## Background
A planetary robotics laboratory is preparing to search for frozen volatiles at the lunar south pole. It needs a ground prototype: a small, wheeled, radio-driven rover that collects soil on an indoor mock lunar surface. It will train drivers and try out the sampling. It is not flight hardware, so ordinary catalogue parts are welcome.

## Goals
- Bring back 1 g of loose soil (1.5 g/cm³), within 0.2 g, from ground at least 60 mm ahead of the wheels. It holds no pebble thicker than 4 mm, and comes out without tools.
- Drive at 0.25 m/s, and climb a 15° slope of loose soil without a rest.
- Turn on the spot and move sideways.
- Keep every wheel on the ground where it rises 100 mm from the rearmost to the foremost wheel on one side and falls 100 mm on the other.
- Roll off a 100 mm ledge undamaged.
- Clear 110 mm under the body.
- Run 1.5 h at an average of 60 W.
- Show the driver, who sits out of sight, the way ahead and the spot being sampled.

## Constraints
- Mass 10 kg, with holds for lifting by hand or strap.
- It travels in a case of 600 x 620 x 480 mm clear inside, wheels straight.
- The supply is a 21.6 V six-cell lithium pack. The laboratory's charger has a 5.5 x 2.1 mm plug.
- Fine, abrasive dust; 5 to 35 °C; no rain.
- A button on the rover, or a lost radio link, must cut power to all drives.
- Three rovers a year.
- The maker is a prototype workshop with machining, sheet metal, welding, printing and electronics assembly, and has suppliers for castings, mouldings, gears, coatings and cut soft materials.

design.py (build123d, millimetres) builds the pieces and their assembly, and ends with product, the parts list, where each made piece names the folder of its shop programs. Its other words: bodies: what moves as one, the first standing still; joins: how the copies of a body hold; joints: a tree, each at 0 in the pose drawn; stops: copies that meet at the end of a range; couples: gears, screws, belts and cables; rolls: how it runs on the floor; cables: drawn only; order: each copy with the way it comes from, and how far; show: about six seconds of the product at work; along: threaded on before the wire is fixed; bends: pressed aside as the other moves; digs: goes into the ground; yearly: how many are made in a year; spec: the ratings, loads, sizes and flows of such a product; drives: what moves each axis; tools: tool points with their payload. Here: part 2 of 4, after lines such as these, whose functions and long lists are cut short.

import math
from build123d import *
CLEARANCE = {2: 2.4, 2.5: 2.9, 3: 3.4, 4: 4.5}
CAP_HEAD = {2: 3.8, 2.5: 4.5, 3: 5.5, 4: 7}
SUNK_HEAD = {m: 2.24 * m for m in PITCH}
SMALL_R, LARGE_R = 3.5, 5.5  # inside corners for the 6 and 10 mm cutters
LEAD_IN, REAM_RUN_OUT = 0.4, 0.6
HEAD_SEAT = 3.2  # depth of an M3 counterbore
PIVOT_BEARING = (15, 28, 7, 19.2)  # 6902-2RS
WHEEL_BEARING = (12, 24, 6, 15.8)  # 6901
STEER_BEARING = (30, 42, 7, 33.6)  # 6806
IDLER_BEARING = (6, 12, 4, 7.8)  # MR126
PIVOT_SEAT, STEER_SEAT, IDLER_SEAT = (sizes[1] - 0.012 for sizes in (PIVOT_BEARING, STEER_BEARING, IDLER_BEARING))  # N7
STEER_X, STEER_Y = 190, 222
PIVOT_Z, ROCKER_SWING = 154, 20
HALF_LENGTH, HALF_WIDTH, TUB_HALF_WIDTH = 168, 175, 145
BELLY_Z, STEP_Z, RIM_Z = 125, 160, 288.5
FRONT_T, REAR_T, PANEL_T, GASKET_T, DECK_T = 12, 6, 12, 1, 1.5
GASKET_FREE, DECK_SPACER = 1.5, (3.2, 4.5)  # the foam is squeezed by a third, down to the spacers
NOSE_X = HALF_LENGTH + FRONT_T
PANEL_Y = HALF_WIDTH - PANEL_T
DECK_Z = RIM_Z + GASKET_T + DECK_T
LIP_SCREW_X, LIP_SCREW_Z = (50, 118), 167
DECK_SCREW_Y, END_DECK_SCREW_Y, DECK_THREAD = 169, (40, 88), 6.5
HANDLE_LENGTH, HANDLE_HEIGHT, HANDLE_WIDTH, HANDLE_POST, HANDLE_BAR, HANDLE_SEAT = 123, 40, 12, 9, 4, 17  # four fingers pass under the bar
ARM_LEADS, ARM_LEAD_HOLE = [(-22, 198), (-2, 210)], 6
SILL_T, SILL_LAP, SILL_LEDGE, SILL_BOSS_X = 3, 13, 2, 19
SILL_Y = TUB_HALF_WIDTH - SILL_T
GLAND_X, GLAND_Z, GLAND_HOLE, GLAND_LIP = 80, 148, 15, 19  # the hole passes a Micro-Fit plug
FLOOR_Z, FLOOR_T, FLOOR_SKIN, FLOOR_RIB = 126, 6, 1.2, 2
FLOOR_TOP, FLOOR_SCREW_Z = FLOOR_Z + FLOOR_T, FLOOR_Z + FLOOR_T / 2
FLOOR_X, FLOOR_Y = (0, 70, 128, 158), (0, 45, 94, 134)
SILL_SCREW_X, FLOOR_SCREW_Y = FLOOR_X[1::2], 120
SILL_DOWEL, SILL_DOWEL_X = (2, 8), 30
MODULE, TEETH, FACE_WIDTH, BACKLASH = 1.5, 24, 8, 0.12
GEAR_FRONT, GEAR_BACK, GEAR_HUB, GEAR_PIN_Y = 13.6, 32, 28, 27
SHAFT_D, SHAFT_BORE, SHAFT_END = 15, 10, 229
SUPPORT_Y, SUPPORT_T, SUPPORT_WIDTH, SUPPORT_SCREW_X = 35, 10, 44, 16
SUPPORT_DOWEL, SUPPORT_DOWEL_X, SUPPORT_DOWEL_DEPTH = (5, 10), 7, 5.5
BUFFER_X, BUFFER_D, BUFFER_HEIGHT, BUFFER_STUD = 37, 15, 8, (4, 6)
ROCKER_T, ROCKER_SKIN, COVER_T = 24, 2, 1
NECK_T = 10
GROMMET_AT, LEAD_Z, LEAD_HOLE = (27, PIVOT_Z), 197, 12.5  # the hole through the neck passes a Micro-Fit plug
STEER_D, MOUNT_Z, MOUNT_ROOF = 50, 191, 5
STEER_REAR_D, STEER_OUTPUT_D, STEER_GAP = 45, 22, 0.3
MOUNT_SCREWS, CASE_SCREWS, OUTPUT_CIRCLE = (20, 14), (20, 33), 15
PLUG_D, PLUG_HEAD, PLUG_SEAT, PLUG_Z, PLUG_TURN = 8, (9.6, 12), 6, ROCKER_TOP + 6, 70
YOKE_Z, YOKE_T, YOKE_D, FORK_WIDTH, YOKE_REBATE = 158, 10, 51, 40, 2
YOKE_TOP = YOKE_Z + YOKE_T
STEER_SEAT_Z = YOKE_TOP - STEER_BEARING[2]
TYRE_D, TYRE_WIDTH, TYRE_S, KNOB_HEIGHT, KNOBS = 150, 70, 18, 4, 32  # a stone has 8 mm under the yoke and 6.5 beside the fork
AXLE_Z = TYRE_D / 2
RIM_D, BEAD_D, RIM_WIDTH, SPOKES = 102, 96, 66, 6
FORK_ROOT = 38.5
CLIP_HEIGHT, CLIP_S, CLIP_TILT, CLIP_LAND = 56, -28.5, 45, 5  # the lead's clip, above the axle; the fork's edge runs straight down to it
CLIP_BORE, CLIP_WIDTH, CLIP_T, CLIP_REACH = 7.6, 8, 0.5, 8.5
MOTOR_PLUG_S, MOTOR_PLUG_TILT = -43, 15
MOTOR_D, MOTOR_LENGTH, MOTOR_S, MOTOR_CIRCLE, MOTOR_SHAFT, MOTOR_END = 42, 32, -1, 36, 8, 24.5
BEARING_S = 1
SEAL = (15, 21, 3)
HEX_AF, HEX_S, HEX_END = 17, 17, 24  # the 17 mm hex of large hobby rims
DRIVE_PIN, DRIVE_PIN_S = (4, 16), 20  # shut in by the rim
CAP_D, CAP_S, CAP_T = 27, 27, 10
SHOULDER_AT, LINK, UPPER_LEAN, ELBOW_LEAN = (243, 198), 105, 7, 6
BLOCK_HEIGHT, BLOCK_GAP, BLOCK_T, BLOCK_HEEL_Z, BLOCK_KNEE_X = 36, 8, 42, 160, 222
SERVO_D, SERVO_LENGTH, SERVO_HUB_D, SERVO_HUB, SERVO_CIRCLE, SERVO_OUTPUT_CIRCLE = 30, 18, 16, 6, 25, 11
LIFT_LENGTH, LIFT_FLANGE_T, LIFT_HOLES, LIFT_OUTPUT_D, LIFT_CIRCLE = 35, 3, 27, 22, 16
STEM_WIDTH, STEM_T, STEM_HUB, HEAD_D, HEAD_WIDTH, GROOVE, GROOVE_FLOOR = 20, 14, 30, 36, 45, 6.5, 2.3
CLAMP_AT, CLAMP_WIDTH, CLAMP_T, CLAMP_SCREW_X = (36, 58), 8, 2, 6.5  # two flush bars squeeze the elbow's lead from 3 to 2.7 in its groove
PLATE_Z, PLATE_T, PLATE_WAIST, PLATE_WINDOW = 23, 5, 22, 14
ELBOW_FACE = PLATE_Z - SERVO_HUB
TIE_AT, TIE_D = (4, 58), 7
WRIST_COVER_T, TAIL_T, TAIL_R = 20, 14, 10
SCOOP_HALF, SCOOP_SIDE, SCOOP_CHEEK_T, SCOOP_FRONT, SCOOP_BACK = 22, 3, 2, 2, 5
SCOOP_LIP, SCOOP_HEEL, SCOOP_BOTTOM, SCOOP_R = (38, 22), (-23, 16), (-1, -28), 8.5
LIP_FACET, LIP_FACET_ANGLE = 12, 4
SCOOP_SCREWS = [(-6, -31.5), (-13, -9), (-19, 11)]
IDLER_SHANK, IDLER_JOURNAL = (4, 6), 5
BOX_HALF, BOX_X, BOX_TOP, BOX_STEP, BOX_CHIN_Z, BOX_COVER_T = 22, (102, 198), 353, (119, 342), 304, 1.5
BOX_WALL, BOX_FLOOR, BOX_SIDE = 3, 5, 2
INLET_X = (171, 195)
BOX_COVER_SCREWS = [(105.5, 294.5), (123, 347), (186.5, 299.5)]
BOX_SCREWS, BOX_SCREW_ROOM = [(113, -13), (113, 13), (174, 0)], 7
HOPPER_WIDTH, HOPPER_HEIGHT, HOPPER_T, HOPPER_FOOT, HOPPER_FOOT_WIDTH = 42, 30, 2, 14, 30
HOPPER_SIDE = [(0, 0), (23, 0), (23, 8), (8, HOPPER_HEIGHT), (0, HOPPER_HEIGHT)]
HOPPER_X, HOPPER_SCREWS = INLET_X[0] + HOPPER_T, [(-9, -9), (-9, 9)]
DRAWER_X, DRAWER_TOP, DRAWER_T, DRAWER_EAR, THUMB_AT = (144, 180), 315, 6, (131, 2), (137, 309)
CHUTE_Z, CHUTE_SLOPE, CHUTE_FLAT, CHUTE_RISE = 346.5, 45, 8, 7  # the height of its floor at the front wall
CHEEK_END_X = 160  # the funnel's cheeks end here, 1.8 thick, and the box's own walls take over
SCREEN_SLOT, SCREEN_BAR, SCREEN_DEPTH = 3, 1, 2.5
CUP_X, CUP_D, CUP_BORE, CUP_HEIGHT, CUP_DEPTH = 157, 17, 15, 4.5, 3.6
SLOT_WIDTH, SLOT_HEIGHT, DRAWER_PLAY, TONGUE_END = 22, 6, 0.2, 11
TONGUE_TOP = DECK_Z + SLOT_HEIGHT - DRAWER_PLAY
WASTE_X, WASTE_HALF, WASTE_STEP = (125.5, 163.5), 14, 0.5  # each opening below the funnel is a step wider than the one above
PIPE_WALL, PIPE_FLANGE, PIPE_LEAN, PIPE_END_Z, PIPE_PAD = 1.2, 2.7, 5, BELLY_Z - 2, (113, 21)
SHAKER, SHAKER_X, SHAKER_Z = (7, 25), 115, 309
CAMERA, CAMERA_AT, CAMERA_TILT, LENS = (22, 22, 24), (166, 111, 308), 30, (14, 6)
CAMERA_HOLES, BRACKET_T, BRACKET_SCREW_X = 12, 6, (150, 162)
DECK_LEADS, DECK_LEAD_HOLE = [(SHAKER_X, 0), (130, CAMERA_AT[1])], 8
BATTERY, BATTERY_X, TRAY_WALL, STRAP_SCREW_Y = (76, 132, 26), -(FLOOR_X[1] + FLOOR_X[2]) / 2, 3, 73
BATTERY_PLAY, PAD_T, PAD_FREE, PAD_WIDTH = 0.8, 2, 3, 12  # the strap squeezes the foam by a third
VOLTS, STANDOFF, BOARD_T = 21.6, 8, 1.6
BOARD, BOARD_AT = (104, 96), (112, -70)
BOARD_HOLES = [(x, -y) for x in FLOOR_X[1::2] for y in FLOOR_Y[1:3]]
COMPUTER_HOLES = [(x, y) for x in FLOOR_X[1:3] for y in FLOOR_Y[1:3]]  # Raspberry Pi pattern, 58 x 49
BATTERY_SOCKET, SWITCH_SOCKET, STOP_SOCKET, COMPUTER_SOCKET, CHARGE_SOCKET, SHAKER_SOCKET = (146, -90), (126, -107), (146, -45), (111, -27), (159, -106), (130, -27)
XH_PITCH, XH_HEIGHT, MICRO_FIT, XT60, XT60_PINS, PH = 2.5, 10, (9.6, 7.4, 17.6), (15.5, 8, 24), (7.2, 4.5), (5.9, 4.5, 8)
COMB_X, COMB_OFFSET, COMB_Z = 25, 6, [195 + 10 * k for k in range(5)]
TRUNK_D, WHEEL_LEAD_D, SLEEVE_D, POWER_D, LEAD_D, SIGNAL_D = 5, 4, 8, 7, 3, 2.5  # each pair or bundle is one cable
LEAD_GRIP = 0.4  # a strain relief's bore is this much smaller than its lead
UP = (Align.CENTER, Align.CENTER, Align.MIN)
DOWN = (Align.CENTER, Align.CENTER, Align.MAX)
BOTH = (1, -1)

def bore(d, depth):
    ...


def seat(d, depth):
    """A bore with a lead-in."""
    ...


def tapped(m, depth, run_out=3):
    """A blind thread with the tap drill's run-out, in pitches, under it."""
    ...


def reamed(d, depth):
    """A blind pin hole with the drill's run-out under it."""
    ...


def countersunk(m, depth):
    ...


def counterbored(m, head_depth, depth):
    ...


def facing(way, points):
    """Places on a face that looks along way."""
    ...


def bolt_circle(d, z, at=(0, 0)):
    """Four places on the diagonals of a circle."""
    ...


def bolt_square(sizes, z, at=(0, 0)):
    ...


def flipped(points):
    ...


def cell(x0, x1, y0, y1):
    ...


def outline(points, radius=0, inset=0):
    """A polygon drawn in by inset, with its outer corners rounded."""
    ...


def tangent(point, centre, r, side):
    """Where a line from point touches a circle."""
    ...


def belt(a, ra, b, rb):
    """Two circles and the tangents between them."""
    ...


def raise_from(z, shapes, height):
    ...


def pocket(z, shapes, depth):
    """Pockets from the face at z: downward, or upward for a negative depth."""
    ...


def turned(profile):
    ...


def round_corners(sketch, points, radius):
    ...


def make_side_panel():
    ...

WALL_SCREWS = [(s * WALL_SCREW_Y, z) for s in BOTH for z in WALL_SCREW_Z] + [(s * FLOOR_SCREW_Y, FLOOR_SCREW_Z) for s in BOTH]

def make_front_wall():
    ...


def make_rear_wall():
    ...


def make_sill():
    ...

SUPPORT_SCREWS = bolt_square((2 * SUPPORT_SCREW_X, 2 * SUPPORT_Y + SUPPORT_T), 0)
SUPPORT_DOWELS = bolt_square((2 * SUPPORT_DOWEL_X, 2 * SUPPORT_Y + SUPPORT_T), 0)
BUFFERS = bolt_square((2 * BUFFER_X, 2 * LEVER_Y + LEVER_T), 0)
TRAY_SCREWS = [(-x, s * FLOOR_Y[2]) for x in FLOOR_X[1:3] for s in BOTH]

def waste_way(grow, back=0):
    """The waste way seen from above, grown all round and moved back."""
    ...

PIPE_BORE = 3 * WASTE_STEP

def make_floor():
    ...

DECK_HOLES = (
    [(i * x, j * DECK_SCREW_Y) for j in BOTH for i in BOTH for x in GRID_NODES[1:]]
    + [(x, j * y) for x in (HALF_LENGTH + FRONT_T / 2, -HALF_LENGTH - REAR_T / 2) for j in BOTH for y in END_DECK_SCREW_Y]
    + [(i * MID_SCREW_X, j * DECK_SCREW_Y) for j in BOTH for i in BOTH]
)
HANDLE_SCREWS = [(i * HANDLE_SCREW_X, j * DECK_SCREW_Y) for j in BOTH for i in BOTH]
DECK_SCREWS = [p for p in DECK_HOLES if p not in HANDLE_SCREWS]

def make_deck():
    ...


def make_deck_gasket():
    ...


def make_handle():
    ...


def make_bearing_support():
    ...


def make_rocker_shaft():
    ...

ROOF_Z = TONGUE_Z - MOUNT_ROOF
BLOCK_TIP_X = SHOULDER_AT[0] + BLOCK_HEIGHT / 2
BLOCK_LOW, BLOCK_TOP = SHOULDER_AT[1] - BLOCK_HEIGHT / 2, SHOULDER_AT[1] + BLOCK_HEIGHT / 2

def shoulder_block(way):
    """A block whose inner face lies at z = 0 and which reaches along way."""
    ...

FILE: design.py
def make_drive_block():
    with BuildPart() as block:
        shoulder_block(1)
        pocket(0, [outline(cell(BLOCK_TIP_X - BLOCK_HEIGHT - 0.2, BLOCK_TIP_X + 1, BLOCK_HEEL_Z, BLOCK_TOP + 1))], -LIFT_FLANGE_T)
        with Locations(facing((0, 0, -1), [(*SHOULDER_AT, LIFT_FLANGE_T)])):
            seat(SERVO_D + 0.1, LIFT_LENGTH - LIFT_FLANGE_T + 1)
        pocket(0, [outline(cell(NOSE_X - 1, SHOULDER_AT[0], SHOULDER_AT[1] - 4, SHOULDER_AT[1] + 4))], BLOCK_GAP + ARM_LEADS[0][0] - 4)  # the way for the lead
        with Locations(facing((0, 0, -1), bolt_square((LIFT_HOLES, LIFT_HOLES), LIFT_FLANGE_T, SHOULDER_AT))):
            tapped(2.5, 6)
    return block.part


def make_idler_block():
    with BuildPart() as block:
        shoulder_block(-1)
        with Locations((*SHOULDER_AT, 0)):
            seat(IDLER_SEAT, IDLER_BEARING[2])
            bore(10, IDLER_BEARING[2] + 2)
        with Locations(bolt_square((21, 21), 0, SHOULDER_AT)):
            bore(11, BLOCK_T - 4)  # lightening holes
    return block.part


def head_outline():
    with BuildSketch(mode=Mode.PRIVATE) as sketch:
        with Locations((0, LINK)):
            Circle(HEAD_D / 2)
        add(outline(cell(0, HEAD_D / 2, LINK - 2, LINK + 14), 2))
        round_corners(sketch, [(11, LINK + 14)], LARGE_R)
    return sketch.sketch


ELBOW_FLOOR, ELBOW_GRIP, SHOULDER_GRIP = ELBOW_FACE - SERVO_LENGTH, 4, 8
GROOVE_START = ((-STEM_HUB / 2, 12), (0, 28))
CLAMP_Z = STEM_T / 2 - CLAMP_T


def make_upper_arm():
    with BuildPart() as arm:
        with BuildSketch() as stem:
            Circle(STEM_HUB / 2)
            Rectangle(STEM_WIDTH, LINK, align=(Align.CENTER, Align.MIN))
            add(head_outline())
            round_corners(stem, [(s * STEM_WIDTH / 2, y) for s in BOTH for y in (STEM_HUB / 2 - 4, LINK - HEAD_D / 2 + 3)], 8)
        extrude(amount=STEM_T / 2, both=True)
        raise_from(-HEAD_WIDTH / 2, [head_outline()], HEAD_WIDTH)
        with Locations((0, LINK, HEAD_WIDTH / 2)):
            seat(SERVO_D + 0.1, HEAD_WIDTH / 2 - ELBOW_FLOOR)
        for a, b in (GROOVE_START, (GROOVE_START[1], (0, LINK)), ((0, LINK), (-HEAD_D, LINK))):
            pocket(HEAD_WIDTH / 2, [belt(a, GROOVE / 2, b, GROOVE / 2)], HEAD_WIDTH / 2 - GROOVE_FLOOR)
        pocket(STEM_T / 2, [outline(cell(-STEM_WIDTH, STEM_WIDTH, y - CLAMP_WIDTH / 2, y + CLAMP_WIDTH / 2), inset=-0.2) for y in CLAMP_AT], CLAMP_T)
        with Locations([(s * CLAMP_SCREW_X, y, CLAMP_Z) for s in BOTH for y in CLAMP_AT]):
            tapped(2, 5)
        with Locations(facing((0, 0, -1), bolt_circle(SERVO_CIRCLE, -HEAD_WIDTH / 2, (0, LINK)))):
            counterbored(2.5, HEAD_WIDTH / 2 + ELBOW_FLOOR - ELBOW_GRIP, HEAD_WIDTH / 2 + ELBOW_FLOOR)
        with Locations(facing((0, 0, -1), bolt_circle(LIFT_CIRCLE, -STEM_T / 2))):
            counterbored(2.5, STEM_T - SHOULDER_GRIP, STEM_T)
        with Locations(facing((0, 0, -1), [(0, 0, -STEM_T / 2), (0, LINK, -HEAD_WIDTH / 2)])):
            reamed(IDLER_SHANK[0], IDLER_SHANK[1] + 1)
            seat(IDLER_SHANK[0], 1)
    return arm.part


def make_lead_clamp():
    with BuildPart() as clamp:
        with BuildSketch():
            RectangleRounded(STEM_WIDTH, CLAMP_WIDTH, 1)
        extrude(amount=CLAMP_T)
        with Locations([(s * CLAMP_SCREW_X, 0, CLAMP_T) for s in BOTH]):
            countersunk(2, CLAMP_T)
    return clamp.part


# The shank is pressed in up to the shoulder; the journal is g6, so that the bearing's inner ring slides on by hand.
IDLER_PIN = [(0, -IDLER_JOURNAL), (IDLER_BEARING[0] / 2 - 0.005, -IDLER_JOURNAL, 0.5), (IDLER_BEARING[0] / 2 - 0.005, 0), (IDLER_SHANK[0] / 2 + 0.012, 0),
             (IDLER_SHANK[0] / 2 + 0.012, IDLER_SHANK[1], 0.3), (0, IDLER_SHANK[1])]


def make_idler_pin():
    with BuildPart() as pin:
        turned(IDLER_PIN)
    return pin.part


def forearm_plate(top_d, windows):
    with BuildSketch(mode=Mode.PRIVATE) as side:
        Circle(HEAD_D / 2)
        Rectangle(PLATE_WAIST, LINK, align=(Align.CENTER, Align.MIN))
        with Locations((0, LINK)):
            Circle(top_d / 2)
        necks = [HEAD_D / 2 - 4] + [LINK - top_d / 2 + 4] * (top_d > PLATE_WAIST)
        round_corners(side, [(s * PLATE_WAIST / 2, y) for s in BOTH for y in necks], 12)
    raise_from(0, [side.sketch], PLATE_T)
    pocket(PLATE_T, [outline(cell(-PLATE_WINDOW / 2, PLATE_WINDOW / 2, *w), SMALL_R) for w in windows], PLATE_T)


def make_drive_plate():
    with BuildPart() as plate:
        forearm_plate(HEAD_D, [(20, TIE_AT[1] - 5)])
        with Locations((0, LINK, PLATE_T)):
            bore(SERVO_HUB_D + 1, PLATE_T)
        with Locations(facing((0, 0, -1), bolt_circle(SERVO_CIRCLE, 0, (0, LINK)))):
            countersunk(2.5, PLATE_T)
        with Locations(bolt_circle(SERVO_OUTPUT_CIRCLE, PLATE_T)):
            countersunk(2.5, PLATE_T)
        with Locations((*TIE_AT, PLATE_T)):
            bore(CLEARANCE[3], PLATE_T)
    return plate.part


def make_idler_plate():
    with BuildPart() as plate:
        forearm_plate(PLATE_WAIST, [(20, TIE_AT[1] - 5), (TIE_AT[1] + 5, LINK - 12)])
        with Locations((0, 0, PLATE_T), (0, LINK, PLATE_T)):
            seat(IDLER_SEAT, IDLER_BEARING[2])
            bore(10, IDLER_BEARING[2] + 0.3)
            bore(IDLER_BEARING[0] + 1, PLATE_T)
        with Locations((*TIE_AT, PLATE_T)):
            bore(CLEARANCE[3], PLATE_T)
    return plate.part


TIE_THREAD = 9
FOREARM_TIE = [(0, -PLATE_Z), (TIE_D / 2, -PLATE_Z, 0.3), (TIE_D / 2, PLATE_Z, 0.3), (0, PLATE_Z)]


def make_forearm_tie():
    with BuildPart() as tie:
        turned(FOREARM_TIE)
        for s in BOTH:
            with Locations(facing((0, 0, s), [(0, 0, s * PLATE_Z)])):
                tapped(3, TIE_THREAD)
    return tie.part


TAIL_AT, TAIL_LEAD = (0, TIE_AT[1] + 2), (-4.5, TIE_AT[1] - 12)


def make_wrist_cover():
    with BuildPart() as cover:
        raise_from(0, [belt((0, LINK), HEAD_D / 2, TAIL_AT, TAIL_R)], TAIL_T)
        with Locations((0, LINK, TAIL_T)):
            Cylinder(HEAD_D / 2, WRIST_COVER_T - TAIL_T, align=UP, rotation=(0, 0, -90))
        with Locations(facing((0, 0, -1), [(0, LINK, 0)])):
            seat(SERVO_D + 0.2, SERVO_LENGTH + 0.3)
        pocket(0, [belt(TAIL_LEAD, 2.25, (0, LINK - 10), 2.25)], 2.5 - TAIL_T)  # the way for the lead
        with Locations((*TIE_AT, TAIL_T)):
            counterbored(3, 6, TAIL_T)
    return cover.part


def scoop_outline():
    down = (Vector(tangent(SCOOP_LIP, SCOOP_BOTTOM, SCOOP_R, -1)) - Vector(SCOOP_LIP)).normalized()
    crease = tuple(Vector(SCOOP_LIP) + down.rotate(Axis.Z, LIP_FACET_ANGLE) * LIP_FACET)[:2]
    with BuildSketch(mode=Mode.PRIVATE) as sketch:
        Polygon(SCOOP_LIP, SCOOP_HEEL, tangent(SCOOP_HEEL, SCOOP_BOTTOM, SCOOP_R, 1), tangent(crease, SCOOP_BOTTOM, SCOOP_R, -1), crease, align=None)
        with Locations(SCOOP_BOTTOM):
            Circle(SCOOP_R)
    return sketch.sketch


def scoop_hollow():
    """The trough, open at the mouth; the mouth cuts the front wall off in a bevel."""
    walls = []
    for end, side, thickness in ((SCOOP_LIP, -1, SCOOP_FRONT), (SCOOP_HEEL, 1, SCOOP_BACK)):
        way = (Vector(end) - Vector(tangent(end, SCOOP_BOTTOM, SCOOP_R, side))).normalized()
        walls.append(Axis(Vector(end) + way.rotate(Axis.Z, -90 * side) * thickness + way * 25, way))
    root = Vector(walls[0].intersect(walls[1]))
    return outline([(p.X, p.Y) for p in (root, walls[0].position, walls[1].position)], LARGE_R)


def make_scoop():
    with BuildPart() as scoop:
        raise_from(SCOOP_CHEEK_T - SCOOP_HALF, [scoop_outline()], 2 * SCOOP_HALF - SCOOP_CHEEK_T)
        pocket(SCOOP_HALF - SCOOP_SIDE, [scoop_hollow()], 2 * SCOOP_HALF)
        with Locations(bolt_circle(SERVO_OUTPUT_CIRCLE, SCOOP_HALF)):
            bore(CLEARANCE[2.5], SCOOP_SIDE)
        with Locations(facing((0, 0, -1), [(x, y, SCOOP_CHEEK_T - SCOOP_HALF) for x, y in SCOOP_SCREWS])):
            tapped(2, 5)
    return scoop.part


def make_scoop_cheek():
    with BuildPart() as cheek:
        raise_from(0, [scoop_outline()], SCOOP_CHEEK_T)
        Cylinder(6, 7, align=UP)
        with Locations(facing((0, 0, -1), [(0, 0, 0)])):
            seat(IDLER_SHANK[0], 7)
        with Locations(facing((0, 0, -1), [(x, y, 0) for x, y in SCOOP_SCREWS])):
            countersunk(2, SCOOP_CHEEK_T)
    return cheek.part


# ---------------------------------------------------------------- Sample path
BOX_SIDE_VIEW = [(BOX_X[0], DECK_Z), (NOSE_X + 2, DECK_Z), (BOX_X[1], BOX_CHIN_Z), (BOX_X[1], BOX_TOP), (BOX_STEP[0], BOX_TOP), BOX_STEP, (BOX_X[0], BOX_STEP[1])]
BOX_FLOOR_Z, BOX_ROOF_Z = DECK_Z + BOX_FLOOR, BOX_TOP - BOX_FLOOR
BOX_CHIN = [(NOSE_X - 1, BOX_FLOOR_Z), (INLET_X[1], BOX_CHIN_Z + 9)]
BOX_OUTLET = cell(WASTE_X[0] - WASTE_STEP, CUP_X + SLOT_WIDTH / 2, -WASTE_HALF - WASTE_STEP, WASTE_HALF + WASTE_STEP)
DRAWER_SLOT = cell(CUP_X - SLOT_WIDTH / 2, CUP_X + SLOT_WIDTH / 2, -BOX_HALF - 4, 0)


def make_sample_box():
    rear, step = BOX_X[0] + BOX_WALL, (BOX_STEP[0] + 8, BOX_STEP[1] - BOX_WALL)
    eaves = [(INLET_X[0], BOX_TOP - 1.5), (INLET_X[0] - 3.5, BOX_ROOF_Z)]
    hollow = [(rear, BOX_FLOOR_Z), *BOX_CHIN, (INLET_X[1], BOX_TOP + 12), (INLET_X[0], BOX_TOP + 12), *eaves, (step[0], BOX_ROOF_Z), step, (rear, step[1])]
    with BuildPart() as box:
        raise_from(BOX_COVER_T - BOX_HALF, [outline(BOX_SIDE_VIEW)], 2 * BOX_HALF - BOX_COVER_T)
        pocket(BOX_HALF - BOX_SIDE, [outline(hollow, LARGE_R)], 2 * BOX_HALF)
        with BuildSketch(Plane((0, DECK_Z, 0), (1, 0, 0), (0, 1, 0))):  # the waste way and the drawer's slot
            add(outline(BOX_OUTLET, SMALL_R))
            add(outline(DRAWER_SLOT))
        extrude(amount=SLOT_HEIGHT, mode=Mode.SUBTRACT)
        with Locations(facing((0, 0, -1), [(x, z, BOX_COVER_T - BOX_HALF) for x, z in BOX_COVER_SCREWS])):
            tapped(2.5, 6)
        with Locations(facing((0, -1, 0), [(x, DECK_Z, -y) for x, y in BOX_SCREWS]), facing((0, 1, 0), [(HOPPER_X + x, BOX_TOP, -y) for x, y in HOPPER_SCREWS])):
            bore(3, BOX_FLOOR + 2)
        with Locations(facing((0, -1, 0), [(SHAKER_X, DECK_Z, 0)])):
            bore(DECK_LEAD_HOLE + 3, BOX_FLOOR + 2)
        with Locations((*THUMB_AT, BOX_HALF)):
            bore(CLEARANCE[3], BOX_SIDE)
    return box.part


def make_box_cover():
    with BuildPart() as cover:
        raise_from(0, [outline(BOX_SIDE_VIEW)], BOX_COVER_T)
        with Locations([(x, z, BOX_COVER_T) for x, z in BOX_COVER_SCREWS]):
            bore(CLEARANCE[2.5], BOX_COVER_T)
    return cover.part


def make_hopper():
    t, half = HOPPER_T, HOPPER_WIDTH / 2
    with BuildPart() as hopper:
        raise_from(0, [outline(cell(0, 40, -half, half), 2 * t)], HOPPER_HEIGHT)
        pocket(HOPPER_HEIGHT, [outline(cell(t, 50, t - half, half - t), t)], HOPPER_HEIGHT)
        extrude(Plane.XZ * outline(HOPPER_SIDE).face(), amount=HOPPER_WIDTH, both=True, mode=Mode.INTERSECT)
        Box(4 * t, HOPPER_WIDTH - 4 * t, 2 * t, align=UP, mode=Mode.SUBTRACT)  # the foot's bend and its reliefs
        with BuildSketch(Plane.XZ) as foot:
            Polygon((-HOPPER_FOOT, 0), (t, 0), (t, 3 * t), (0, 3 * t), (0, t), (-HOPPER_FOOT, t), align=None)
            round_corners(foot, [(t, 0)], 2 * t)
            round_corners(foot, [(0, t)], t)
        extrude(amount=HOPPER_FOOT_WIDTH / 2, both=True)
        with Locations([(x, y, t) for x, y in HOPPER_SCREWS]):
            bore(CLEARANCE[3], t)
    return hopper.part


def make_funnel():
    """A vee chute that slides into the box from the side. It starts below the box's own walls, so that it has no rim, and nowhere is it narrower than the hopper's mouth is long."""
    play, wall = 0.35, 2
    right, left, front, top = BOX_SIDE - BOX_HALF, BOX_HALF - BOX_COVER_T - play, INLET_X[1] - play, BOX_STEP[1] - BOX_WALL - play
    chin = [(BOX_CHIN[0][0] - play, BOX_FLOOR_Z), (front, BOX_CHIN[1][1])]
    lip = CUP_X - CUP_BORE / 2 - 1.5
    down = Vector(-1, 0, 0).rotate(Axis.Y, -CHUTE_SLOPE)

    def chute(drop):
        """All that lies above the chute's floor, or above a floor that much lower."""
        half = [(CHUTE_FLAT / 2, CHUTE_Z - drop), (BOX_HALF, CHUTE_Z + CHUTE_RISE - drop), (BOX_HALF, CHUTE_Z + 100)]
        return Solid.extrude(Plane.YZ.offset(INLET_X[1]) * outline([*half, *flipped(half)]).face(), down * 120)

    with BuildPart(mode=Mode.PRIVATE) as way:
        half = [(INLET_X[1], BOX_HALF), (INLET_X[0], BOX_HALF), (lip, WASTE_HALF), (WASTE_X[0], WASTE_HALF)]
        raise_from(DECK_Z, [outline([*half, *((x, -y) for x, y in reversed(half))], SMALL_R)], BOX_TOP)
        raise_from(DECK_Z, [outline(cell(CHEEK_END_X, INLET_X[1], -BOX_HALF, BOX_HALF))], BOX_TOP)
        add(chute(0), mode=Mode.INTERSECT)
    with BuildPart(mode=Mode.PRIVATE) as throat:
        with BuildSketch(Plane.XY.offset(DECK_Z)), Locations((CUP_X, 0)):
            Circle(CUP_BORE / 2)
        extrude(amount=BOX_TOP - DECK_Z)
        bars = [Pos(CUP_X, k * (SCREEN_SLOT + SCREEN_BAR), DECK_Z) * Box(2 * CUP_BORE, SCREEN_BAR, 100, align=UP, mode=Mode.PRIVATE) for k in (-1, 0, 1)]
        add([bar & chute(SCREEN_DEPTH) for bar in bars], mode=Mode.SUBTRACT)
    with BuildPart() as funnel:
        with BuildSketch(Plane.XZ.offset(-left)) as side:
            Polygon((WASTE_X[0] - wall, BOX_FLOOR_Z), *chin, (front, BOX_TOP), (INLET_X[0] + 12, BOX_TOP), (INLET_X[0], top), (WASTE_X[0] - wall, top), align=None)
            round_corners(side, chin, LARGE_R + 1)
        extrude(amount=left - right)
        raise_from(SHAKER_Z, [outline(cell(SHAKER_X - 6, WASTE_X[0], -6, 6), 2)], SHAKER[1] - 5)
        add([way.part, throat.part], mode=Mode.SUBTRACT)
        pocket(BOX_TOP, [outline(cell(WASTE_X[0], lip, -WASTE_HALF, WASTE_HALF), SMALL_R)], BOX_TOP)
        pocket(TONGUE_TOP + 2 * DRAWER_PLAY, [outline(cell(*(p[0] for p in DRAWER_SLOT[:2]), -BOX_HALF, TONGUE_END + 1))], SLOT_HEIGHT)
        with Locations((SHAKER_X, 0, SHAKER_Z + SHAKER[1])):
            bore(SHAKER[0] + 0.2, SHAKER[1])
        with Locations(facing((0, -1, 0), [(THUMB_AT[0], right, THUMB_AT[1])])):
            bore(4, 5)  # heat-set insert
    return funnel.part


def make_drawer():
    """Its front lies on the box's side, z = 0, and its tongue carries the cup under the screen."""
    foot, half, hem = DECK_Z + DRAWER_PLAY, SLOT_WIDTH / 2 - DRAWER_PLAY, DECK_Z + 2  # the front passes over the deck's screws
    with BuildPart() as drawer:
        raise_from(0, [outline(cell(DRAWER_EAR[0], DRAWER_X[1], hem, DRAWER_TOP), 1)], DRAWER_T)
        pocket(DRAWER_T, [outline(cell(DRAWER_EAR[0], DRAWER_X[0], foot, DRAWER_TOP))], DRAWER_T - DRAWER_EAR[1])
        raise_from(0, [outline(cell(CUP_X - half, CUP_X + half, foot, TONGUE_TOP), 0.5)], -BOX_HALF - TONGUE_END)
        with Locations(facing((0, 1, 0), [(CUP_X, TONGUE_TOP, -BOX_HALF)])):
            bore(CUP_D + 0.2, CUP_HEIGHT)
            bore(CUP_D - 5, SLOT_HEIGHT)  # the cup is pushed out from below
        with Locations((*THUMB_AT, DRAWER_EAR[1])):
            bore(CLEARANCE[3], DRAWER_EAR[1])
    return drawer.part


SAMPLE_CUP = [(0, -CUP_HEIGHT), (CUP_D / 2, -CUP_HEIGHT, 0.3), (CUP_D / 2, 0, 0.2), (CUP_BORE / 2, 0, 0.2), (CUP_BORE / 2, -CUP_DEPTH), (0, -CUP_DEPTH)]


def make_sample_cup():
    with BuildPart() as cup:
        turned(SAMPLE_CUP)
    return cup.part


PIPE_TOP = DECK_Z - DECK_T - PAD_T


def make_waste_pipe():
    """It stands in the floor on its lower flange, and the deck presses its gasket onto the upper one."""
    flange, outside = 2, PIPE_BORE + PIPE_WALL
    foot, neck = FLOOR_TOP + flange, PIPE_TOP - flange
    with BuildPart() as pipe:
        raise_from(FLOOR_TOP, [waste_way(PIPE_BORE + PIPE_FLANGE, PIPE_LEAN)], flange)
        raise_from(neck, [waste_way(PIPE_BORE + PIPE_FLANGE)], flange)
        raise_from(PIPE_END_Z, [waste_way(outside, PIPE_LEAN)], FLOOR_TOP - PIPE_END_Z)
        for grow, mode in ((outside, Mode.ADD), (PIPE_BORE, Mode.SUBTRACT)):
            loft([Pos(0, 0, foot) * waste_way(grow, PIPE_LEAN).face(), Pos(0, 0, neck) * waste_way(grow).face()], ruled=True, mode=mode)
        pocket(foot, [waste_way(PIPE_BORE, PIPE_LEAN)], foot - PIPE_END_Z)
        pocket(PIPE_TOP, [waste_way(PIPE_BORE)], flange)
    return pipe.part


def make_pipe_gasket():
    with BuildPart() as gasket:
        raise_from(0, [waste_way(PIPE_BORE + PIPE_FLANGE)], PAD_FREE)
        pocket(PAD_FREE, [waste_way(PIPE_BORE)], PAD_FREE)
    return gasket.part


# The camera stands on the deck's front edge and looks down over the shoulder blocks, at both wheel tracks and the scoop's cut.
CAMERA_SCREWS = [(CAMERA_AT[0] + s * CAMERA_HOLES / 2 * math.cos(math.radians(CAMERA_TILT)), CAMERA_AT[2] - s * CAMERA_HOLES / 2 * math.sin(math.radians(CAMERA_TILT))) for s in BOTH]


def make_camera_bracket():
    rear, front = BRACKET_SCREW_X[0] - 4, BRACKET_SCREW_X[1] + 4
    (xa, za), (xb, zb) = CAMERA_SCREWS
    with BuildPart() as bracket:
        raise_from(-BRACKET_T / 2, [outline([(rear, DECK_Z), (front, DECK_Z), (xa + 5, za - 4), (xa + 5, za + 3), (xb, zb + 6), (rear, zb + 6)], 1)], BRACKET_T)
        with Locations([(x, z, BRACKET_T / 2) for x, z in CAMERA_SCREWS]):
            bore(CLEARANCE[3], BRACKET_T)
        with Locations(facing((0, -1, 0), [(x, DECK_Z, 0) for x in BRACKET_SCREW_X])):
            tapped(3, 6)
    return bracket.part


# ---------------------------------------------------------------- Electrics
TRAY_TOP = TRAY_WALL + PAD_T + BATTERY[2]


def make_battery_tray():
    length, width = BATTERY[0] + 2 * BATTERY_PLAY, BATTERY[1] + 2 * BATTERY_PLAY
    with BuildPart() as tray:
        with BuildSketch():
            RectangleRounded(length + 2 * TRAY_WALL, width + 2 * TRAY_WALL, 4)
        extrude(amount=12)
        with BuildSketch(), Locations([(-x - BATTERY_X, 0) for x in FLOOR_X[1:3]]):
            SlotCenterToCenter(2 * FLOOR_Y[2], 14, rotation=90)
        extrude(amount=TRAY_WALL)
        with BuildSketch(), Locations([(0, s * (STRAP_SCREW_Y - 1)) for s in BOTH]):
            RectangleRounded(20, 13, 3)
        extrude(amount=TRAY_TOP)
        pocket(TRAY_TOP, [outline(cell(-length / 2, length / 2, -width / 2, width / 2), 1)], TRAY_TOP - TRAY_WALL)
        pocket(TRAY_WALL, [outline(cell(-20, 20, -52, 52), 6)], TRAY_WALL)
        with Locations([(x - BATTERY_X, y, TRAY_WALL) for x, y in TRAY_SCREWS]):
            countersunk(3, TRAY_WALL)
        with Locations([(0, s * STRAP_SCREW_Y, TRAY_TOP) for s in BOTH]):
            bore(4, 7)  # heat-set inserts
    return tray.part


def make_battery_pad():
    with BuildPart() as pad:
        with BuildSketch():
            RectangleRounded(*BATTERY[:2], 3)
            RectangleRounded(BATTERY[0] - 2 * PAD_WIDTH, BATTERY[1] - 2 * PAD_WIDTH, 6, mode=Mode.SUBTRACT)
        extrude(amount=PAD_FREE)
    return pad.part


def make_battery_strap():
    with BuildPart() as strap:
        with BuildSketch():
            RectangleRounded(20, 2 * STRAP_SCREW_Y + 11, 3)
        extrude(amount=DECK_T)
        with Locations([(0, s * STRAP_SCREW_Y, DECK_T) for s in BOTH]):
            bore(CLEARANCE[3], DECK_T)
    return strap.part


def make_power_board():
    with BuildPart() as board:
        with BuildSketch(), Locations(BOARD_AT):
            Rectangle(*BOARD)
        extrude(amount=BOARD_T)
        with Locations([(x, y, BOARD_T) for x, y in BOARD_HOLES]):
            bore(3.2, BOARD_T)
        for at, way in ((BATTERY_SOCKET, (0, 1)), (SWITCH_SOCKET, (1, 0))):
            with Locations([Vector(*at, BOARD_T) + Vector(way) * s * XT60_PINS[0] / 2 for s in BOTH]):
                bore(XT60_PINS[1], BOARD_T)  # the pins of the heavy sockets
    return board.part


# ---------------------------------------------------------------- Bought parts
def make_screw(name):
    """ISO 4762 cap, ISO 7380 button or ISO 10642 countersunk screw."""
    standard, size = name.split(" M")
    m, length = (float(v) for v in size.split("x"))
    r, tip = m / 2, (m / 2, -length, 0.12 * m)
    key = {2: 1.3, 2.5: 1.5, 3: 2, 4: 2.5}[m]
    with BuildPart() as screw:
        if standard == "ISO4762":
            top, key = m, key + 0.5
            turned([(0, -length), tip, (r, 0), (CAP_HEAD[m] / 2, 0), (CAP_HEAD[m] / 2, top, 0.1 * m), (0, top)])
        elif standard == "ISO7380":
            top = 0.55 * m
            with BuildSketch(Plane.XZ):
                with BuildLine():
                    Polyline((0.4 * m, top), (0, top), (0, -length), (0.38 * m, -length), (r, 0.12 * m - length), (r, 0), (0.95 * m, 0), (0.95 * m, 0.08 * m))
                    RadiusArc((0.95 * m, 0.08 * m), (0.4 * m, top), -m)
                make_face()
            revolve(axis=Axis.Z)
        else:
            top = 0
            turned([(0, -length), tip, (r, r - SUNK_HEAD[m] / 2), (SUNK_HEAD[m] / 2, 0), (0, 0)])
        with BuildSketch(Plane.XY.offset(top)):
            RegularPolygon(key / 2, 6, major_radius=False)
        extrude(amount=-0.45 * m, mode=Mode.SUBTRACT)
    return screw.part


def make_dowel(d, length):
    with BuildPart() as dowel:
        turned([(0, 0), (d / 2, 0, d / 10), (d / 2, length, d / 10), (0, length)])
    return dowel.part


def make_ring(inside, outside, width):
    with BuildPart() as ring:
        turned([(inside / 2, 0), (outside / 2, 0), (outside / 2, width), (inside / 2, width)])
    return ring.part


def make_insert():
    with BuildPart() as insert:
        turned([(1.5, -4), (2, -4), (2, 0), (1.5, 0)])
    return insert.part


def make_inner_ring(sizes):
    with BuildPart() as ring:
        turned([(sizes[0] / 2, 0, 0.3), (sizes[3] / 2, 0), (sizes[3] / 2, sizes[2]), (sizes[0] / 2, sizes[2], 0.3)])
    return ring.part


def make_outer_ring(sizes):
    with BuildPart() as ring:
        turned([(sizes[3] / 2 + 0.2, 0), (sizes[1] / 2, 0, 0.3), (sizes[1] / 2, sizes[2], 0.3), (sizes[3] / 2 + 0.2, sizes[2])])
    return ring.part


def make_nut(d, flats):
    with BuildPart() as nut:
        with BuildSketch():
            RegularPolygon(flats / 2, 6, major_radius=False)
            Circle(d / 2, mode=Mode.SUBTRACT)
        extrude(amount=d / 2)
    return nut.part


def make_standoff(m):
    with BuildPart() as standoff:
        with BuildSketch():
            RegularPolygon(m / 2 + 1.25, 6, major_radius=False)
        extrude(amount=STANDOFF)
        Cylinder(m / 2, 5, align=DOWN)
        with Locations((0, 0, STANDOFF)):
            bore(m, 6)
    return standoff.part

def make_mitre_gear():
    """The pitch cone's apex is the origin. Each tooth space is an involute on the back cone that shrinks toward the apex."""
    cone = MODULE * TEETH / math.sqrt(2)
    toe, base = 1 - FACE_WIDTH / cone, cone * math.cos(math.radians(20))

    def on_back_cone(height, k=1.0):
        return k * (cone + height) * math.sqrt(0.5), k * (cone - height) * math.sqrt(0.5)

    def involute(r):
        angle = math.acos(min(base / r, 1))
        return math.tan(angle) - angle

    def flank(r, side, k):
        angle = (math.pi * MODULE / 2 + BACKLASH / 2) / (2 * cone) + involute(r) - involute(cone)
        x, z = on_back_cone(r * math.cos(angle) - cone, k)
        return x, side * k * r * math.sin(angle), z

    def space(k):
        radii = [cone + MODULE * h for h in (-1.25, -0.9, -0.45, 0, 0.6, 1.3)]
        left, right = ([flank(r, side, k) for r in radii] for side in BOTH)
        return Wire([Edge.make_spline([Vector(p) for p in left]), Edge.make_line(left[-1], right[-1]), Edge.make_spline([Vector(p) for p in right[::-1]]), Edge.make_line(right[0], left[0])])

    hub = GEAR_HUB / 2
    with BuildPart() as gear:
        turned([(SHAFT_D / 2, GEAR_FRONT), (toe * MODULE * TEETH - GEAR_FRONT, GEAR_FRONT), on_back_cone(MODULE, toe), on_back_cone(MODULE), (hub, MODULE * TEETH - hub), (hub, GEAR_BACK, 0.5), (SHAFT_D / 2, GEAR_BACK, LEAD_IN)])
        cutter = Solid.make_loft([space(toe - 0.02), space(1.08)], ruled=True)
        with PolarLocations(0, TEETH):
            add(cutter, mode=Mode.SUBTRACT)
        with Locations(Rot(0, 0, -180 / TEETH) * facing((0, 1, 0), [(0, hub, GEAR_PIN_Y)])[0]):
            bore(4, GEAR_HUB)
    return gear.part


def make_buffer():
    m, length = BUFFER_STUD
    with BuildPart() as buffer:
        turned([(0, -length), (m / 2, -length), (m / 2, 0), (BUFFER_D / 2, 0), (BUFFER_D / 2, BUFFER_HEIGHT, 0.5), (0, BUFFER_HEIGHT)])
    return buffer.part


def make_spring_pin(d, length):
    """A coiled pin, drawn as it sits in its drilled hole."""
    with BuildPart() as pin:
        turned([(d / 3.5, 0), (d / 2, 0, d / 10), (d / 2, length, d / 10), (d / 3.5, length)])
    return pin.part


def make_thumb_screw():
    with BuildPart() as screw:
        turned([(0, -8), (1.5, -8, 0.35), (1.5, 0), (3, 0), (3, 5), (6, 5, 0.2), (6, 7.5, 0.2), (0, 7.5)])
    return screw.part


def make_grommet(hole, wall, lip, lead):
    r, lip, inside = hole / 2, lip / 2, (lead - LEAD_GRIP) / 2
    with BuildPart() as grommet:
        turned([(inside, -1.5), (lip, -1.5, 0.6), (lip, 0), (r, 0), (r, wall), (lip, wall), (lip, wall + 1.5, 0.6), (inside, wall + 1.5)])
    return grommet.part


def make_neck_bush():
    r, lip, inside = LEAD_HOLE / 2, LEAD_HOLE / 2 + 1.25, (TRUNK_D - LEAD_GRIP) / 2
    with BuildPart() as bush:
        turned([(inside, -1.5), (lip, -1.5, 0.6), (lip, 0), (r, 0), (r, NECK_T, 0.6), (inside, NECK_T)])
    return bush.part


def make_cable_comb():
    with BuildPart() as comb:
        with BuildSketch(Plane.YZ):
            add(outline(cell(COMB_Z[0] - 6, COMB_Z[-1] + 6, -2 * COMB_OFFSET, 0), 1))
            with Locations([(z, -COMB_OFFSET) for z in COMB_Z]):
                Circle(POWER_D / 2 + 0.25, mode=Mode.SUBTRACT)
                Rectangle(SIGNAL_D, COMB_OFFSET, align=(Align.CENTER, Align.MAX), mode=Mode.SUBTRACT)
        extrude(amount=5, both=True)
    return comb.part


def make_lip_seal():
    inside, outside, width = SEAL[0] / 2, SEAL[1] / 2, SEAL[2]
    with BuildPart() as seal:
        turned([(outside - 0.8, 0), (outside, 0, 0.3), (outside, width), (inside + 0.8, width), (inside, 1.2), (inside, 0.6), (inside + 1.3, width - 0.8), (outside - 0.8, width - 0.8)])
    return seal.part


STEER_FACE = YOKE_TOP + STEER_GAP


def make_steering_case():
    nose, out = STEER_BEARING[0] / 2, STEER_OUTPUT_D / 2 + 0.1
    with BuildPart() as case:
        turned([(out, STEER_SEAT_Z + 0.3), (nose, STEER_SEAT_Z + 0.3, 0.3), (nose, YOKE_TOP), (nose + 1.5, YOKE_TOP), (nose + 1.5, STEER_FACE), (STEER_D / 2, STEER_FACE, 0.3), (STEER_D / 2, MOUNT_Z - 0.1, 0.3),
                (STEER_REAR_D / 2, MOUNT_Z - 0.1), (STEER_REAR_D / 2, ROOF_Z, 0.5), (0, ROOF_Z), (0, YOKE_TOP + 2.1), (out, YOKE_TOP + 2.1)])
        with Locations(bolt_square(CASE_SCREWS, ROOF_Z)):
            bore(3, 6)
        with Locations((0, 0, ROOF_Z)):
            bore(PLUG_D, PLUG_SEAT)  # socket, on to the wheel
        with Locations(facing((-1, 0, 0), [(-STEER_REAR_D / 2, 0, LEAD_Z)])):
            bore(6, 3)  # where its own lead, the trunk, comes out
    return case.part


def make_output(d, length, circle, m):
    """An actuator's output flange, with its face at z = 0."""
    with BuildPart() as output:
        turned([(0, -length), (d / 2, -length), (d / 2, 0, 0.3), (0, 0)])
        with Locations(bolt_circle(circle, 0)):
            bore(m, 6)
    return output.part


def make_angle_plug(reach):
    """Its socket's mouth lies reach below it, and its lead leaves along +X."""
    with BuildPart() as plug:
        Cylinder(PLUG_D / 2, reach + PLUG_SEAT, align=DOWN)
        Cylinder(PLUG_HEAD[0] / 2, PLUG_HEAD[1], rotation=(0, 90, 0))
    return plug.part


CLIP_EYE = (CLIP_REACH, 0, CLIP_BORE / 2 + CLIP_T)


def make_sleeve_clip():
    """A P-clip, screwed down at the origin; the lead runs along Y."""
    with BuildPart() as clip:
        with BuildSketch():
            Circle(CLIP_WIDTH / 2)
            Rectangle(CLIP_REACH, CLIP_WIDTH, align=(Align.MIN, Align.CENTER))
        extrude(amount=2 * CLIP_T)
        with Locations(facing((0, 1, 0), [CLIP_EYE])):
            Cylinder(CLIP_BORE / 2 + CLIP_T, CLIP_WIDTH)
            Cylinder(CLIP_BORE / 2, CLIP_WIDTH, mode=Mode.SUBTRACT)
        with Locations((0, 0, 2 * CLIP_T)):
            bore(CLEARANCE[3], 2 * CLIP_T)
    return clip.part


MOTOR_REAR = MOTOR_S - MOTOR_LENGTH


def make_motor_case():
    pilot = WHEEL_BEARING[1] / 2 - 0.01
    with BuildPart() as case:
        turned([(0, MOTOR_REAR), (MOTOR_D / 2, MOTOR_REAR, 0.5), (MOTOR_D / 2, MOTOR_S, 0.5), (pilot, MOTOR_S), (pilot, BEARING_S, 0.3), (9.5, BEARING_S), (9.5, MOTOR_S),
                (MOTOR_SHAFT / 2 + 0.05, MOTOR_S), (MOTOR_SHAFT / 2 + 0.05, MOTOR_S - 10.05), (0, MOTOR_S - 10.05)])
        raise_from(MOTOR_REAR, [outline(cell(-4, 4, MOTOR_D / 2 - 2, FORK_ROOT))], 5.6)
        with Locations(facing((0, 0, -1), [(0, FORK_ROOT, MOTOR_REAR)])):  # its socket lies in the fork's root
            Cylinder(PLUG_D / 2 + 1.2, PLUG_SEAT + 1.5, align=DOWN)
            bore(PLUG_D, PLUG_SEAT)
        with Locations(bolt_circle(MOTOR_CIRCLE, MOTOR_S)):
            bore(3, 6)
    return case.part


def make_motor_shaft():
    with BuildPart() as shaft:
        turned([(0, MOTOR_S - 10), (MOTOR_SHAFT / 2, MOTOR_S - 10), (MOTOR_SHAFT / 2, MOTOR_END, 0.3), (0, MOTOR_END)])
        with Locations(facing((0, 1, 0), [(0, MOTOR_SHAFT, DRIVE_PIN_S)])):
            bore(DRIVE_PIN[0], 2 * MOTOR_SHAFT)
    return shaft.part


def make_lift_case():
    """The shoulder actuator; its flange's outer face is z = 0."""
    with BuildPart() as case:
        Box(BLOCK_HEIGHT, BLOCK_HEIGHT, LIFT_FLANGE_T, align=UP)
        Cylinder(SERVO_D / 2, LIFT_LENGTH, align=UP)
        with Locations(facing((0, 0, -1), [(0, 0, 0)])):
            bore(LIFT_OUTPUT_D + 0.2, 8.1)
        with Locations(facing((0, 0, -1), bolt_square((LIFT_HOLES, LIFT_HOLES), 0))):
            countersunk(2.5, LIFT_FLANGE_T)
        with Locations(facing((-1, 0, 0), [(-SERVO_D / 2, 0, -ARM_LEADS[0][0] - BLOCK_GAP)])):
            bore(4.5, 2)
    return case.part


def make_servo_case():
    """The elbow and wrist actuator; its output side is z = 0."""
    with BuildPart() as case:
        turned([(SERVO_HUB_D / 2 + 0.1, 0), (SERVO_D / 2, 0, 0.3), (SERVO_D / 2, -SERVO_LENGTH, 0.3), (0, -SERVO_LENGTH), (0, -4.1), (SERVO_HUB_D / 2 + 0.1, -4.1)])
        with Locations(bolt_circle(SERVO_CIRCLE, 0), facing((0, 0, -1), bolt_circle(SERVO_CIRCLE, -SERVO_LENGTH))):
            bore(2.5, 6)
        for way in ((0, -1, 0), (-1, 0, 0)):
            with Locations(facing(way, [Vector(way) * SERVO_D / 2 - Vector(0, 0, SERVO_LENGTH / 2)])):
                bore(4.5, 2)  # sockets in and out
    return case.part


CROWN = TYRE_D / 2 - KNOB_HEIGHT
KNOB_ROWS = [(0, 0, 0), (8.6, 0.3, 3), (17.2, 1.1, 8), (25.4, 3, 22), (31, 7.4, 52)]  # place across, drop below the crown, lean


def carcass(inset):
    """The tyre's section (r, s), drawn in by inset."""
    bead = RIM_WIDTH / 2 - 3
    half = [(BEAD_D / 2 + 3, bead - inset), (58, TYRE_WIDTH / 2 - 1 - inset), (CROWN - KNOB_ROWS[4][1] - 0.6 * inset, KNOB_ROWS[4][0] - 0.8 * inset)]
    half += [(CROWN - drop - inset, across - inset * math.sin(math.radians(lean))) for across, drop, lean in KNOB_ROWS[3:0:-1]]
    crown = [*((r, TYRE_S + w) for r, w in half), (CROWN - inset, TYRE_S), *((r, TYRE_S - w) for r, w in reversed(half))]
    with BuildSketch(mode=Mode.PRIVATE) as section:
        with BuildLine():
            Spline(crown)
            Polyline(crown[-1], (BEAD_D / 2, crown[-1][1]), (BEAD_D / 2, crown[0][1]), crown[0])
        make_face()
    return Plane.XZ * section.face()


def make_tyre():
    with BuildPart() as knob:
        with BuildSketch(Plane.XY.offset(-1.2)):
            Rectangle(8.6, 9.2)
        extrude(amount=KNOB_HEIGHT + 1.2, taper=9)
    places = [Rot(0, 0, (i + k % 2 / 2) * 360 / KNOBS) * Pos(CROWN - drop, 0, TYRE_S + s * across) * Rot(0, 90 - s * lean, 0)
              for k, (across, drop, lean) in enumerate(KNOB_ROWS) for s in (BOTH if across else (1,)) for i in range(KNOBS)]
    with BuildPart() as tyre:
        revolve(carcass(0), Axis.Z)
        with Locations(places):
            add(knob.part)
        revolve(carcass(2.5), Axis.Z, mode=Mode.SUBTRACT)
    return tyre.part


def make_tyre_foam():
    with BuildPart() as foam:
        revolve(carcass(2.6), Axis.Z)
    return foam.part


def make_rim():
    s0, s1, bead, barrel = TYRE_S - RIM_WIDTH / 2, TYRE_S + RIM_WIDTH / 2, BEAD_D / 2, BEAD_D / 2 - 2.5
    with BuildPart() as rim:
        turned([(6.1, HEX_S + 0.5), (14, HEX_S + 0.5), (barrel + 1, s1 - 13), (barrel + 1, s1 - 3), (15, CAP_S), (6.1, CAP_S)])
        with BuildSketch():
            Circle(18)
            with PolarLocations(15, SPOKES):
                for s in BOTH:
                    Rectangle(36, 4.5, rotation=s * 15, align=(Align.MIN, Align.CENTER))
        extrude(amount=s1, mode=Mode.INTERSECT)
        turned([(barrel, s0, 1), (RIM_D / 2, s0, 0.8), (RIM_D / 2, s0 + 3), (bead, s0 + 3), (bead, s1 - 3), (RIM_D / 2, s1 - 3), (RIM_D / 2, s1, 0.8), (barrel, s1, 1)])
        with BuildSketch(Plane.XY.offset(HEX_END)):
            RegularPolygon(HEX_AF / 2 + 0.05, 6, major_radius=False)
        extrude(amount=HEX_S - HEX_END, mode=Mode.SUBTRACT)
    return rim.part


def make_battery():
    with BuildPart() as battery:
        Box(*BATTERY, align=UP)
        fillet(battery.edges(), 3)
    return battery.part


COMPUTER_PORTS = [(100, 47), (144, 56), (90, 92)]  # power board, camera, antenna


def make_computer():
    x, y = COMPUTER_HOLES[0]
    with BuildPart() as computer:
        raise_from(0, [outline(cell(x - 3.5, x + 81.5, y - 3.5, y + 52.5), 3)], BOARD_T)
        raise_from(BOARD_T, [outline(cell(x + 10, x + 44, y + 11, y + 39)), outline(cell(x + 64, x + 81, y + 20, y + 50))], 12)
        pocket(BOARD_T + 12, [outline(cell(x + 12 + 4 * i, x + 14 + 4 * i, y + 10, y + 40)) for i in range(8)], 8)
        with Locations([(*p, BOARD_T) for p in COMPUTER_PORTS]):
            Box(9, 6, 8, align=UP)
        with Locations([(*p, BOARD_T) for p in COMPUTER_HOLES]):
            bore(2.7, BOARD_T)
    return computer.part


def make_camera():
    """It looks along +Z, and its tapped holes face -X."""
    with BuildPart() as camera:
        with BuildSketch():
            RectangleRounded(*CAMERA[:2], 2)
        extrude(amount=CAMERA[2] / 2, both=True)
        with Locations((0, 0, CAMERA[2] / 2)):
            Cylinder(LENS[0] / 2, LENS[1], align=UP)
        with Locations((0, 0, CAMERA[2] / 2 + LENS[1])):
            bore(9, 1)
        with Locations(facing((-1, 0, 0), [(-CAMERA[0] / 2, 0, s * CAMERA_HOLES / 2) for s in BOTH])):
            bore(3, 5)
    return camera.part


def make_stop_button():
    with BuildPart() as button:
        turned([(0, -30), (7.5, -30), (7.5, -13), (8, -13), (8, 0), (11, 0), (11, 5), (7, 5), (7, 10), (15, 10), (15, 17, 3), (0, 19)])
    return button.part


def make_main_switch():
    with BuildPart() as switch:
        turned([(0, 0), (6, 0), (6, 11), (2, 11), (3, 27, 1), (0, 27)])
        Box(28, 16, 18, align=DOWN)
    return switch.part


def make_charge_socket():
    with BuildPart() as socket:
        turned([(0, -13), (3.25, -13), (3.25, -8), (4, -8), (4, 0), (5, 0), (5, 2), (2.85, 2), (2.85, -7), (1, -7), (1, 0), (0, 0)])
    return socket.part


def make_antenna():
    with BuildPart() as antenna:
        turned([(0, -9), (3, -9), (3, 0), (5, 0), (5, 10), (4, 34, 1.5), (0, 34)])
    return antenna.part


def make_plug(length, width, height):
    """A keyed board socket with its plug in it."""
    with BuildPart() as plug:
        Box(length, width, height, align=UP)
        with Locations((0, width / 2, height / 2)):
            Box(length / 3, 1.6, height / 2)
    return plug.part


# ---------------------------------------------------------------- Frames
RIGHT = Location(Plane.XZ)  # X forward, Y up, Z to the rover's right
SIDES = [RIGHT, Rot(0, 0, 180) * RIGHT]
PIVOTS = [side * Pos(0, PIVOT_Z) for side in SIDES]
FRONT = Location(Plane.YZ) * Pos(0, 0, HALF_LENGTH)
REAR = Rot(0, 0, 180) * FRONT
OVER = Rot(180, 0, 0)
CORNERS = {"right front": (1, -1), "right rear": (-1, -1), "left front": (1, 1), "left rear": (-1, 1)}
MOUNTS = [Location((i * STEER_X, j * STEER_Y, 0), (0, 0, 90 - 90 * i)) for i, j in CORNERS.values()]  # X away from the pivot
YOKES = [Location((i * STEER_X, j * STEER_Y, 0), (0, 0, 90 - 90 * j)) for i, j in CORNERS.values()]  # Y outward
HUBS = [yoke * Location(Plane((0, 0, AXLE_Z), (-1, 0, 0), (0, 1, 0))) for yoke in YOKES]  # Y up, Z outward
HANDS = [i * j for i, j in CORNERS.values()]  # the way along a yoke's X that leads away from the pivot
PLUGS = [yoke * Pos(0, 0, PLUG_Z) * Rot(0, 0, hand * PLUG_TURN - 90) for yoke, hand in zip(YOKES, HANDS)]  # X along the wheel's lead
MOTOR_PLUGS = [hub * Pos(0, FORK_ROOT, MOTOR_PLUG_S) * Rot(0, 0, 90 + hand * (90 - MOTOR_PLUG_TILT)) * OVER for hub, hand in zip(HUBS, HANDS)]
CLIPS = [yoke * Location(Plane((hand * FORK_WIDTH / 2, CLIP_S, AXLE_Z + CLIP_HEIGHT), Vector(0, -1, 0).rotate(Axis.X, -CLIP_TILT), (hand, 0, 0))) for yoke, hand in zip(YOKES, HANDS)]
SHOULDER = RIGHT * Pos(*SHOULDER_AT)
UPPER_ARM = SHOULDER * Rot(0, 0, UPPER_LEAN)
FOREARM = UPPER_ARM * Pos(0, LINK) * Rot(0, 0, ELBOW_LEAN)
SCOOP = FOREARM * Pos(0, LINK) * Rot(0, 0, -UPPER_LEAN - ELBOW_LEAN)
IDLERS = [SHOULDER * Pos(0, 0, -BLOCK_GAP - IDLER_BEARING[2]), *(FOREARM * Pos(0, y, -PLATE_Z - IDLER_BEARING[2]) for y in (0, LINK))]
IDLER_PINS = [UPPER_ARM * Pos(0, 0, -STEM_T / 2), UPPER_ARM * Pos(0, LINK, -HEAD_WIDTH / 2), SCOOP * Pos(0, 0, -SCOOP_HALF)]
LOOKING = Pos(*CAMERA_AT) * Rot(0, CAMERA_TILT, 0) * Location(Plane.YZ)  # Z along the camera's line of sight
PIVOT_BEARINGS = [pivot * Pos(0, 0, z) for pivot in PIVOTS for z in (SUPPORT_Y, PANEL_Y - PIVOT_BEARING[2])]
WHEEL_BEARINGS = [hub * Pos(0, 0, BEARING_S + k * WHEEL_BEARING[2]) for hub in HUBS for k in (1, 0)]
UPRIGHT = Rot(-90, 0, 0)  # Z along a frame's Y

SCREWS = {
    "Support screw": "ISO10642 M4x12", "Bridge screw": "ISO4762 M4x16", "Lip screw": "ISO4762 M3x10", "Sill screw": "ISO7380 M3x8", "Front wall screw": "ISO4762 M3x16",
    "Rear wall screw": "ISO4762 M3x10", "Deck screw": "ISO7380 M3x8", "Handle screw": "ISO4762 M3x30", "Cover screw": "ISO7380 M2.5x6", "Mount screw": "ISO10642 M4x12",
    "Case screw": "ISO10642 M3x10", "Yoke screw": "ISO10642 M3x8", "Strut screw": "ISO4762 M4x12", "Housing screw": "ISO4762 M3x12", "Motor screw": "ISO4762 M3x8",
    "Block screw": "ISO4762 M4x20", "Lift screw": "ISO10642 M2.5x8", "Shoulder screw": "ISO4762 M2.5x12", "Elbow case screw": "ISO4762 M2.5x8",
    "Plate screw": "ISO10642 M2.5x10", "Scoop screw": "ISO4762 M2.5x8", "Cheek screw": "ISO10642 M2x6", "Tie screw": "ISO7380 M3x12", "Tail screw": "ISO4762 M3x20",
    "Box screw": "ISO7380 M3x6", "Box cover screw": "ISO7380 M2.5x6", "Bracket screw": "ISO7380 M3x6", "Camera screw": "ISO7380 M3x10",
    "Tray screw": "ISO10642 M3x8", "Strap screw": "ISO7380 M3x6", "Board screw": "ISO7380 M3x6", "Computer screw": "ISO7380 M2.5x6",
    "Clip screw": "ISO7380 M3x6", "Clamp screw": "ISO10642 M2x6",
}


def on(frames, points, turn=Location()):
    """Each point in each frame."""
    return [frame * Pos(*p) * turn for frame in frames for p in points]


WORLD = [Location()]

if __name__ == "__main__":
    sized = {size: make_screw(size) for size in set(SCREWS.values())}
    screw = {name: sized[size] for name, size in SCREWS.items()}
    assembly = Compound(children=[
        Location((0, 0, FLOOR_Z)) * make_floor(),  # Floor-1
        *(on(SIDES, [(0, 0, SILL_Y)]) * make_sill()),  # Sill
        *(on(SIDES, [(0, 0, PANEL_Y)]) * make_side_panel()),  # Side panel
        FRONT * make_front_wall(),  # Front wall-1
        REAR * make_rear_wall(),  # Rear wall-1
        Location((0, 0, RIM_Z)) * make_deck_gasket(),  # Deck gasket-1
        *(on([Pos(0, 0, RIM_Z)], DECK_HOLES) * make_ring(*DECK_SPACER, GASKET_T)),  # Deck spacer
        Location((0, 0, RIM_Z + GASKET_T)) * make_deck(),  # Deck-1
        *(on(SIDES, [(0, DECK_Z, DECK_SCREW_Y)]) * make_handle()),  # Handle
        *(on(SIDES, [(s * GLAND_X, GLAND_Z, SILL_Y) for s in BOTH]) * make_grommet(GLAND_HOLE, COVER_T, GLAND_LIP, TRUNK_D)),  # Gland
        *(on(SIDES, [(s * SILL_DOWEL_X, FLOOR_SCREW_Z, TUB_HALF_WIDTH) for s in BOTH], OVER) * make_dowel(*SILL_DOWEL)),  # Sill dowel
        *(on(SIDES, [(s * COMB_X, 0, PANEL_Y) for s in BOTH]) * make_cable_comb()),  # Cable comb
        *(on(SIDES, [(s * x, LIP_SCREW_Z, PANEL_Y - SILL_T) for s in BOTH for x in LIP_SCREW_X], OVER) * screw["Lip screw"]),  # Lip screw
        *(on(SIDES, [(s * x, FLOOR_SCREW_Z, TUB_HALF_WIDTH) for s in BOTH for x in SILL_SCREW_X]) * screw["Sill screw"]),  # Sill screw
        *(on([FRONT], [(*p, FRONT_T - HEAD_SEAT) for p in WALL_SCREWS]) * screw["Front wall screw"]),  # Front wall screw
        *(on([REAR], [(*p, REAR_T - HEAD_SEAT) for p in WALL_SCREWS]) * screw["Rear wall screw"]),  # Rear wall screw
        *(on(WORLD, [(*p, DECK_Z) for p in DECK_SCREWS]) * screw["Deck screw"]),  # Deck screw
        *(on(WORLD, [(*p, DECK_Z + HANDLE_HEIGHT - HANDLE_SEAT) for p in HANDLE_SCREWS]) * screw["Handle screw"]),  # Handle screw

        *(on(PIVOTS, [(0, 0, SUPPORT_Y)]) * make_bearing_support()),  # Bearing support
        *(on([Pos(0, 0, FLOOR_Z)], SUPPORT_SCREWS, OVER) * screw["Support screw"]),  # Support screw
        *(on([Pos(0, 0, FLOOR_TOP - SUPPORT_DOWEL[1] / 2)], SUPPORT_DOWELS) * make_dowel(*SUPPORT_DOWEL)),  # Support dowel
        *(on([Pos(0, 0, FLOOR_TOP)], BUFFERS) * make_buffer()),  # Buffer
        *(PIVOT_BEARINGS * make_outer_ring(PIVOT_BEARING)),  # Pivot bearing outer
        *(PIVOT_BEARINGS * make_inner_ring(PIVOT_BEARING)),  # Pivot bearing inner
        *(PIVOTS * make_rocker_shaft()),  # Rocker shaft
